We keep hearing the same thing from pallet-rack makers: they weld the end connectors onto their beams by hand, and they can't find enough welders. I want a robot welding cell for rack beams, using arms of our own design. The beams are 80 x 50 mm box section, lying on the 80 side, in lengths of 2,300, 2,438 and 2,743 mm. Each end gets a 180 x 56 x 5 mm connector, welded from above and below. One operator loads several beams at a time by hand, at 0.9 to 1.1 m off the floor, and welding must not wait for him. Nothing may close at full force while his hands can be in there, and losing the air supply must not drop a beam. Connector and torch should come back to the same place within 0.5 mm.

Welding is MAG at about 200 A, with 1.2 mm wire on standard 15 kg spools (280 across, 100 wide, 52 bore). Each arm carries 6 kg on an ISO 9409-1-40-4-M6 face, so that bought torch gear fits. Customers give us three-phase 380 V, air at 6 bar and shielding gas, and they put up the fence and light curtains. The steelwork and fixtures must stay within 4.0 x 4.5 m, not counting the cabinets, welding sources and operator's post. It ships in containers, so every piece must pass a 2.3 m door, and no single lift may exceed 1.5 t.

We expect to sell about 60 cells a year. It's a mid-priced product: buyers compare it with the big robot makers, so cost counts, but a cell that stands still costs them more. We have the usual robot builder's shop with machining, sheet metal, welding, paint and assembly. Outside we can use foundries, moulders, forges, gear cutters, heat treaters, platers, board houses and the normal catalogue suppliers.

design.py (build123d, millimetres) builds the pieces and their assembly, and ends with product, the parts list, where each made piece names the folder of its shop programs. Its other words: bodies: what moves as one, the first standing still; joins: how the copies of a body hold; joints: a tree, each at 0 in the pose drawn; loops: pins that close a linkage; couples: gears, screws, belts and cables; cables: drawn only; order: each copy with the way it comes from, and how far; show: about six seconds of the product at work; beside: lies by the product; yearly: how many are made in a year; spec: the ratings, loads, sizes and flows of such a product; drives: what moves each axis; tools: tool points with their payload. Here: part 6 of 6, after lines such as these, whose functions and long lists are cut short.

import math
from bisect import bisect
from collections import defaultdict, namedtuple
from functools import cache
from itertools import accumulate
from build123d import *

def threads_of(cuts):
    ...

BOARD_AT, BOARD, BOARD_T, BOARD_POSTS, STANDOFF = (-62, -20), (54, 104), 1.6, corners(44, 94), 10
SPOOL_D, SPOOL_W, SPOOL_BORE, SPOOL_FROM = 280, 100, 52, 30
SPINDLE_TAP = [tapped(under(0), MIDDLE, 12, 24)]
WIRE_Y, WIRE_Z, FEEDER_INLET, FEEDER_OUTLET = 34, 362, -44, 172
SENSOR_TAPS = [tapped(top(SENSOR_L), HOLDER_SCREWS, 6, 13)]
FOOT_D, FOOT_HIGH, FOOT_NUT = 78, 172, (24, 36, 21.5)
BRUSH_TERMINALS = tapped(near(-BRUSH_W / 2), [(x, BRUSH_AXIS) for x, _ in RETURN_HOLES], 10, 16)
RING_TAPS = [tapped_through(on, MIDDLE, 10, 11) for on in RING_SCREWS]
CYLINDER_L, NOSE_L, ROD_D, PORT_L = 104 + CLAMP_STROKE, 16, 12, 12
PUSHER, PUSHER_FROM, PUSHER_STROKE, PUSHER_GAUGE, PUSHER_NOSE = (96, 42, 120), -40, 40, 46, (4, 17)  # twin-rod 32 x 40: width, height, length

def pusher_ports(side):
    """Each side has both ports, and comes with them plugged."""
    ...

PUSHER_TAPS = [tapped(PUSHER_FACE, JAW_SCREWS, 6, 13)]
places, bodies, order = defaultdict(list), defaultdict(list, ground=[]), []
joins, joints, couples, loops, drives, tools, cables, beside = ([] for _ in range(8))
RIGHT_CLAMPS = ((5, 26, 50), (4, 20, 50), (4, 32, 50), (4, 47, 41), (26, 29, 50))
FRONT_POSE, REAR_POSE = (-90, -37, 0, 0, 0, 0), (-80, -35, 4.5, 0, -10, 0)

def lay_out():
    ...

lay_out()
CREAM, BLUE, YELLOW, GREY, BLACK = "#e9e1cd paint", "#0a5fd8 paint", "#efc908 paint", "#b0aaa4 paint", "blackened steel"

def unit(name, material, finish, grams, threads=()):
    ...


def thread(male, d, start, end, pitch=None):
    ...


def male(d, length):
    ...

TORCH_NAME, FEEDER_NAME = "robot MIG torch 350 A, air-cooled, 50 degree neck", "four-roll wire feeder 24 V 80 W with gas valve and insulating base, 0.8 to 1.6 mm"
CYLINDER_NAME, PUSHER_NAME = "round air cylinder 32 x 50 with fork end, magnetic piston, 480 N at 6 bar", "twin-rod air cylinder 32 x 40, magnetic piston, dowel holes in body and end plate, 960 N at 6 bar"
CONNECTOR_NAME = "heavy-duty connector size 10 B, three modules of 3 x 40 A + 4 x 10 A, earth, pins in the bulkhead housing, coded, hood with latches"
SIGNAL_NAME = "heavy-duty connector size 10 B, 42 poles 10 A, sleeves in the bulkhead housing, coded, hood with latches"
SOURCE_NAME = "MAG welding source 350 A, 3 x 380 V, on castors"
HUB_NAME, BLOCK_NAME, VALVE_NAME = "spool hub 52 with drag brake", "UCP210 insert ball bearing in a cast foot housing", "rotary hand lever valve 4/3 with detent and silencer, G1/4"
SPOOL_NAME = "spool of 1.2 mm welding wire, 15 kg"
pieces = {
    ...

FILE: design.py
    "Harness block": unit("modular connector block: nine 40 A, 60 10 A, one 350 A and one gas contact, and a leading 40 A earth contact with a twelve-way earth bar", "PA6-GF30 and brass", "grey plastic", 400),
    "Motor socket": unit("circular power socket M22, keyed, 6 poles, 30 A", "brass and PA6", "nickel", 70, male(22, 16)),
    "Encoder socket": unit("circular signal socket M16, keyed, 8 poles, 5 A", "brass and PA6", "nickel", 40, [thread(True, 16, [0, 0, 0], [0, 0, -16], 1.5)]),
    "Encoder socket nut": unit("panel nut M16 x 1.5", "PA6", "black plastic", 2, [thread(False, 16, [0, 0, 0], [0, 0, 5], 1.5)]),
    "Air unit": unit("filter regulator G1/4, 6 bar, with gauge, monitored 24 V soft-start dump valve for the emergency stop, M12 socket and foot bracket", "aluminium", "light grey paint", 760),
    "Valve block": unit("modular air valve manifold: piloted 5/2 valve, 6 bar pilot tapping, relieving 0.9 bar regulator with monitored 24 V bypass, sequence valve, two pilot check valves, two pressure switches, swivel inlet", "aluminium", "aluminium", 1500),
    "Base socket": unit(CONNECTOR_NAME, "aluminium", "grey paint", 210),
    "Base plug": unit(CONNECTOR_NAME, "aluminium", "light grey paint", 330),
    "Signal socket": unit(SIGNAL_NAME, "aluminium", "grey paint", 210),
    "Signal plug": unit(SIGNAL_NAME, "aluminium", "light grey paint", 330),
    "Standoff": unit("hexagon standoff M3 x 10, male-female", "brass", "brass", 2, [*male(3, 5), thread(False, 3, [0, 0, STANDOFF], [0, 0, STANDOFF - 7])]),
    "Spool spindle": unit(HUB_NAME, "steel", "blackened steel", 850, threads_of(SPINDLE_TAP)),
    "Spool hub": unit(HUB_NAME, "PA6", "black plastic", 250, [thread(True, SPOOL_BORE - 0.4, [0, 0, SPOOL_FROM + SPOOL_W + 14], [0, 0, SPOOL_FROM + SPOOL_W - 2], 3)]),
    "Spool nut": unit("ring nut for a 52 spool hub", "PA6", "black plastic", 40, [thread(False, SPOOL_BORE - 0.4, [0, 0, SPOOL_FROM + SPOOL_W], [0, 0, SPOOL_FROM + SPOOL_W + 14], 3)]),
    "Spool": unit(SPOOL_NAME, "PS", "black plastic", 750),
    "Wire coil": unit(SPOOL_NAME, "steel", "copper", 15000),
    "Feeder frame": unit(FEEDER_NAME, "aluminium and steel", "#2c2c2e paint", 4200, [thread(False, 24, [FEEDER_OUTLET, WIRE_Y, WIRE_Z], [FEEDER_OUTLET - 20, WIRE_Y, WIRE_Z], 1.5)]),
    "Feeder rolls": unit(FEEDER_NAME, "steel", "grey steel", 700),
    "Black torch plug": unit("torch central connector with bend guard, black", "brass and PA6", "black plastic", 420, [thread(True, 24, [0, 0, 0], [0, 0, -18], 1.5)]),
    "Red torch plug": unit("torch central connector with bend guard, red", "brass and PA6", "#c4122a plastic", 420, [thread(True, 24, [0, 0, 0], [0, 0, -18], 1.5)]),
    "Collision sensor": unit("torch collision sensor 24 V, ISO 9409-1-40", "aluminium", "black paint", 420, threads_of(SENSOR_TAPS)),
    "Torch body": unit(TORCH_NAME, "brass and PA6", "black plastic", 330),
    "Torch nut": unit(TORCH_NAME, "brass", "brass", 50),
    "Torch neck": unit(TORCH_NAME, "copper", "black rubber", 200),
    "Torch nozzle": unit(TORCH_NAME, "copper", "chrome", 90),
    "Levelling foot": unit("levelling foot M24 x 125, base 78, 2500 kg", "steel", "blackened steel", 1450, [thread(True, 24, [0, 0, FOOT_HIGH], [0, 0, 48])]),
    "Pillow block": unit(BLOCK_NAME, "cast iron", "green paint", 2450),
    "Pillow block ring": unit(BLOCK_NAME, "bearing steel 100Cr6", "bright steel", 351, threads_of(RING_TAPS)),
    "Earth brush": unit("welding earth brush 800 A for a 50 journal: two sprung shoes, holder on an insulating foot, two M10 terminals", "brass", "brass", 2200, threads_of([BRUSH_TERMINALS])),
    "Clamp cylinder": unit(CYLINDER_NAME, "aluminium", "aluminium", 330, [thread(True, 22, [0, 0, NOSE_L], [0, 0, 0])]),
    "Clamp rod": unit(CYLINDER_NAME, "steel", "chrome", 230),
    "Pusher body": unit(PUSHER_NAME, "aluminium", "aluminium", 950, threads_of([pusher_ports(-1), pusher_ports(1)])),
    "Pusher slide": unit(PUSHER_NAME, "steel", "bright steel", 650, threads_of(PUSHER_TAPS)),
    "Port elbow": unit("push-in branch elbow M5 for two 6 mm tubes, swivelling", "PA6 and brass", "black plastic", 10, male(5, 3)),
    "Pot magnet": unit("flat pot magnet 16 x 4.5, samarium cobalt, 60 N, to 200 C", "steel and magnets", "zinc steel", 7),
    "Hand valve": unit(VALVE_NAME, "aluminium", "#d9cdb8 paint", 380),
    "Valve lever": unit(VALVE_NAME, "steel and PA6", "black plastic", 90),
    "Green button": unit("push button 22 mm, green, 1 NO, 24 V", "PA6", "#3cc0a8 plastic", 40, male(22, 16)),
    "Red button": unit("push button 22 mm, red, 1 NC, 24 V", "PA6", "red plastic", 40, male(22, 16)),
    "Emergency stop": unit("emergency stop button 22 mm, 40 mm head, twist release, 2 NC", "PA6", "red plastic", 40, male(22, 16)),
    "Button nut": unit("panel nut M22 x 1.5", "PA6", "black plastic", 3, [thread(False, 22, [0, 0, 0], [0, 0, 7])]),
    "Welding source case": unit(SOURCE_NAME, "steel and copper", "#c9cbcd paint", 72000),
    "Welding source fascia": unit(SOURCE_NAME, "steel and copper", "black plastic", 2000),
    "Welding source panel": unit(SOURCE_NAME, "steel and copper", "#d8d4c8 paint", 1000),
    "Nut M24": {"bought": "ISO4032 M24", "finish": BLACK},
    "Nut M12": {"bought": "ISO4035 M12"},
    "Washer M12": unit("hardened flat washer 13 x 30 x 3", "steel", "zinc steel", 13),
    "Spring washer M12": unit("conical spring washer DIN 6796, 13 x 29 x 3, 3.95 high when free", "spring steel", "blackened steel", 12),
    "Washer M16": {"bought": "ISO7089 M16"},
    "Bolt M12x50": {"bought": "ISO4017 M12x50"},
    "Bolt M16x30": {"bought": "ISO4017 M16x30"},
    "Bolt M16x50": {"bought": "ISO4017 M16x50"},
    "Button screw M5x12": {"bought": "ISO7380 M5x12"},
    "Button screw M6x12": {"bought": "ISO7380 M6x12"},
    "Dowel 4x12": {"bought": "ISO2338 4x12"},
    "Dowel 6x16": {"bought": "ISO2338 6x16"},
    "Dowel 6x20": {"bought": "ISO2338 6x20"},
    "Dowel 8x20": {"bought": "ISO2338 8x20"},
    "Dowel 8x24": {"bought": "ISO2338 8x24"},
    "Dowel 12x30": {"bought": "ISO2338 12x30"},
    "Screw M3x6": {"bought": "ISO4762 M3x6", "finish": BLACK},
    "Screw M3x8": {"bought": "ISO4762 M3x8", "finish": BLACK},
    "Screw M3x10": {"bought": "ISO4762 M3x10", "finish": BLACK},
    "Screw M3x12": {"bought": "ISO4762 M3x12", "finish": BLACK},
    "Screw M3x16": {"bought": "ISO4762 M3x16", "finish": BLACK},
    "Screw M4x10": {"bought": "ISO4762 M4x10", "finish": BLACK},
    "Screw M4x12": {"bought": "ISO4762 M4x12", "finish": BLACK},
    "Screw M4x16": {"bought": "ISO4762 M4x16", "finish": BLACK},
    "Screw M4x30": {"bought": "ISO4762 M4x30", "finish": BLACK},
    "Screw M5x6": {"bought": "ISO4762 M5x6", "finish": BLACK},
    "Screw M5x10": {"bought": "ISO4762 M5x10", "finish": BLACK},
    "Screw M5x16": {"bought": "ISO4762 M5x16", "finish": BLACK},
    "Screw M5x90": {"bought": "ISO4762 M5x90", "finish": BLACK},
    "Screw M6x10": {"bought": "ISO4762 M6x10", "finish": BLACK},
    "Screw M6x16": {"bought": "ISO4762 M6x16", "finish": BLACK},
    "Screw M6x20": {"bought": "ISO4762 M6x20", "finish": BLACK},
    "Screw M6x25": {"bought": "ISO4762 M6x25", "finish": BLACK},
    "Screw M6x30": {"bought": "ISO4762 M6x30", "finish": BLACK},
    "Screw M6x35": {"bought": "ISO4762 M6x35", "finish": BLACK},
    "Screw M6x45": {"bought": "ISO4762 M6x45", "finish": BLACK},
    "Screw M6x50": {"bought": "ISO4762 M6x50", "finish": BLACK},
    "Screw M8x25": {"bought": "ISO4762 M8x25", "finish": BLACK},
    "Screw M8x45": {"bought": "ISO4762 M8x45", "finish": BLACK},
    "Screw M10x12": {"bought": "ISO4762 M10x12", "finish": BLACK},
    "Screw M10x20": {"bought": "ISO4762 M10x20", "finish": BLACK},
    "Screw M10x30": {"bought": "ISO4762 M10x30", "finish": BLACK},
    "Screw M10x45": {"bought": "ISO4762 M10x45", "finish": BLACK},
    "Screw M12x25": {"bought": "ISO4762 M12x25", "finish": BLACK},
    "Screw M12x30": {"bought": "ISO4762 M12x30", "finish": BLACK},
    "Screw M12x35": {"bought": "ISO4762 M12x35", "finish": BLACK},
    "Screw M12x40": {"bought": "ISO4762 M12x40", "finish": BLACK},
    "Screw M12x55": {"bought": "ISO4762 M12x55", "finish": BLACK},
    "Screw M16x40": {"bought": "ISO4762 M16x40", "finish": BLACK},
    "Set screw M3x4": {"bought": "ISO4026 M3x4", "finish": BLACK},
    "Set screw M6x6": {"bought": "ISO4026 M6x6", "finish": BLACK},
    "Set screw M8x8": {"bought": "ISO4026 M8x8", "finish": BLACK},
    "Set screw M10x10": {"bought": "ISO4026 M10x10", "finish": BLACK},
}


def arms(front_angles, rear_angles):
    return {f"{arm} J{k}": angle - now for arm, angles, pose in (("front", front_angles, FRONT_POSE), ("rear", rear_angles, REAR_POSE)) for k, (angle, now) in enumerate(zip(angles, pose), 1)}


def clamped(name, openings):
    rods = {f"{name} clamp {k}{letter} rod": drawn_in for k, row in enumerate(openings, 1) for letter, drawn_in in zip("abc", row)}
    return {**rods, **{f"{name} pusher {n}": PUSHER_STROKE for n in (1, 2, 3)}, f"{name} hand valve": 45}


RAISED = arms((126, -25, -5, -40, 85, 116), (-128, -25, -5, 40, 85, -117))
SHOW = [
    {"move": {**RAISED, **clamped("left", ())}, "seconds": 1.5},
    {"move": {**arms((125, 7, 1, -35, 84, 128), (-124, 6, 2, 36, 84, -125)), "right fixture": 45}, "seconds": 0.7},
    {"move": {**arms((124, 11, -2, -41, 79, 121), (-122, 9, 0, 39, 77, -123)), "right fixture": 105}, "seconds": 0.9, "steady": True},
    {"move": {**arms((119, 21, -13, -43, 68, 116), (-118, 20, -11, 45, 67, -113)), "right fixture": 105}, "seconds": 0.4},
    {"move": {**arms((117, 25, -16, -47, 61, 112), (-116, 23, -13, 48, 59, -112)), "right fixture": 42}, "seconds": 0.9, "steady": True},
    {"move": {**RAISED, "right fixture": 0}, "seconds": 0.6},
    {"move": {**arms(FRONT_POSE, (90, -35, 0, 0, 0, 0)), **clamped("right", RIGHT_CLAMPS[:2]), "left fixture": 80}, "seconds": 1.3}]

lay_out()
product = {
    "name": "Rack beam welding robot cell",
    "yearly": 60,
    "pieces": pieces,
    "bodies": dict(bodies),
    "joins": joins,
    "joints": joints,
    "couples": couples,
    "loops": loops,
    "drives": drives,
    "tools": tools,
    # Supply: 3 x 380 V into each arm's controller (4.6 kVA) and each welding source (18 kVA); air at 6 bar to each station's regulator.
    # Rails from a controller, through the base's power plug: 220 V three-phase from six servo drivers. J1 and J2 (7 A, 21 A peak) and J3 (4 A, 12 A peak)
    #   have 40 A contacts and 1.5 mm2 cores; J4 to J6 (0.9 A, 2.7 A peak) 10 A contacts and 0.5 mm2. Each motor's orange lead carries its phases, earth and brake pair.
    # Through the signal plug: 24 V 4 A from six brake relays; 5 V 1 A and a serial pair for each encoder (green leads), backed by 3.6 V from the battery board (red lead);
    #   24 V 5 A for the feeder motor and gas valve (thin white lead); the collision sensor's contact (thin black lead) into the stop circuit.
    # The harness block's small contacts: 9 phases, 12 brake, 24 encoder, 6 battery, 4 feeder, 2 sensor and 3 spare.
    # Each fixture's servo has a driver and brake relay of its own (220 V, 7 A, 21 A peak; 24 V 0.9 A) on the two sockets behind the head cover;
    #   its encoder's backup cell is on the driver. No power plug fits a signal socket, on an arm or a fixture.
    # Each controller holds the 380 to 220 V transformer and each rail's fuse, and each driver trips on its motor's overload.
    # Earth: each base and each bed has an earth screw of its own, wired to the power socket (yellow-green lead). A 2.5 mm2 core of the power trunk takes it across J1
    #   to the harness block's leading contact and earth bar, which feeds the six motors' earth cores and a yellow-green lead each to turret, lower arm, elbow and forearm.
    # Welding: 220 A at 25 V in 50 mm2 leads (330 A at 35% duty), from a source's plus through the base gland, feeder and torch hose;
    #   back through the insulated fixture, its 800 A brush and a return lead to its minus. Shop air and shielding gas are plugged in at the regulators and base unions.
    # Air: regulator, dump valve, hollow tail shaft, valve block. The hand valve and the pilots take 6 bar from the block's inlet. The block closes the pushers and then,
    #   by its sequence valve, the clamps, at 0.9 bar (145 N a jaw). Start, with that station's curtain clear, opens the monitored 24 V bypass to 6 bar.
    #   Pilot check valves hold the work if the supply fails. The block's pressure switches (black lead, M12 socket) must report pushers and clamps closed
    #   before the fixture turns or an arc starts; if the bypass does not report shut when a curtain is broken, the dump valve drops.
    # Stops: the emergency stop's two contacts and the fence's gate drop all drives' contactors and both dump valves, set the brakes and stop the arcs.
    #   Each station is a zone of its own, with a two-channel light curtain on its outer side. A broken curtain takes the torque off that fixture's drive, sets its brake
    #   and shuts its bypass, but leaves its dump valve on: the operator at the hand valve has pilot air and 0.9 bar to unclamp, load and clamp.
    #   The arms weld on at the other station while the controllers' safe zone monitors report them clear of this one; if not, the curtain stops them too.
    # The post's green buttons are reset and start for each station, and its red one holds the cycle (24 V inputs). Fence and curtains are the user's
    "cables": cables,
    "order": order,
    "beside": beside,
    "show": SHOW,
    "spec": {"grams": 2950000,  # an estimate: two 165 kg arms, two stations of about 1,050 kg, cross frames, wire gear, post and sources
             "volts": 380, "mates": [["Tool flange-1", "PCD 40"]],
             "work": [{"drive": "left clamp 1a rod", "by": "fluid", "out": "left clamp 1a lever", "travel": 60, "newtons": 15000, "rated": 480}],
             "loads": [{"on": "Tool flange-1", "newtons": 180, "way": [0, 0, -1]}, {"on": "End stop-1", "newtons": 960, "way": [0, 1, 0]}]},  # the payload at 3 g; a pusher's thrust
}
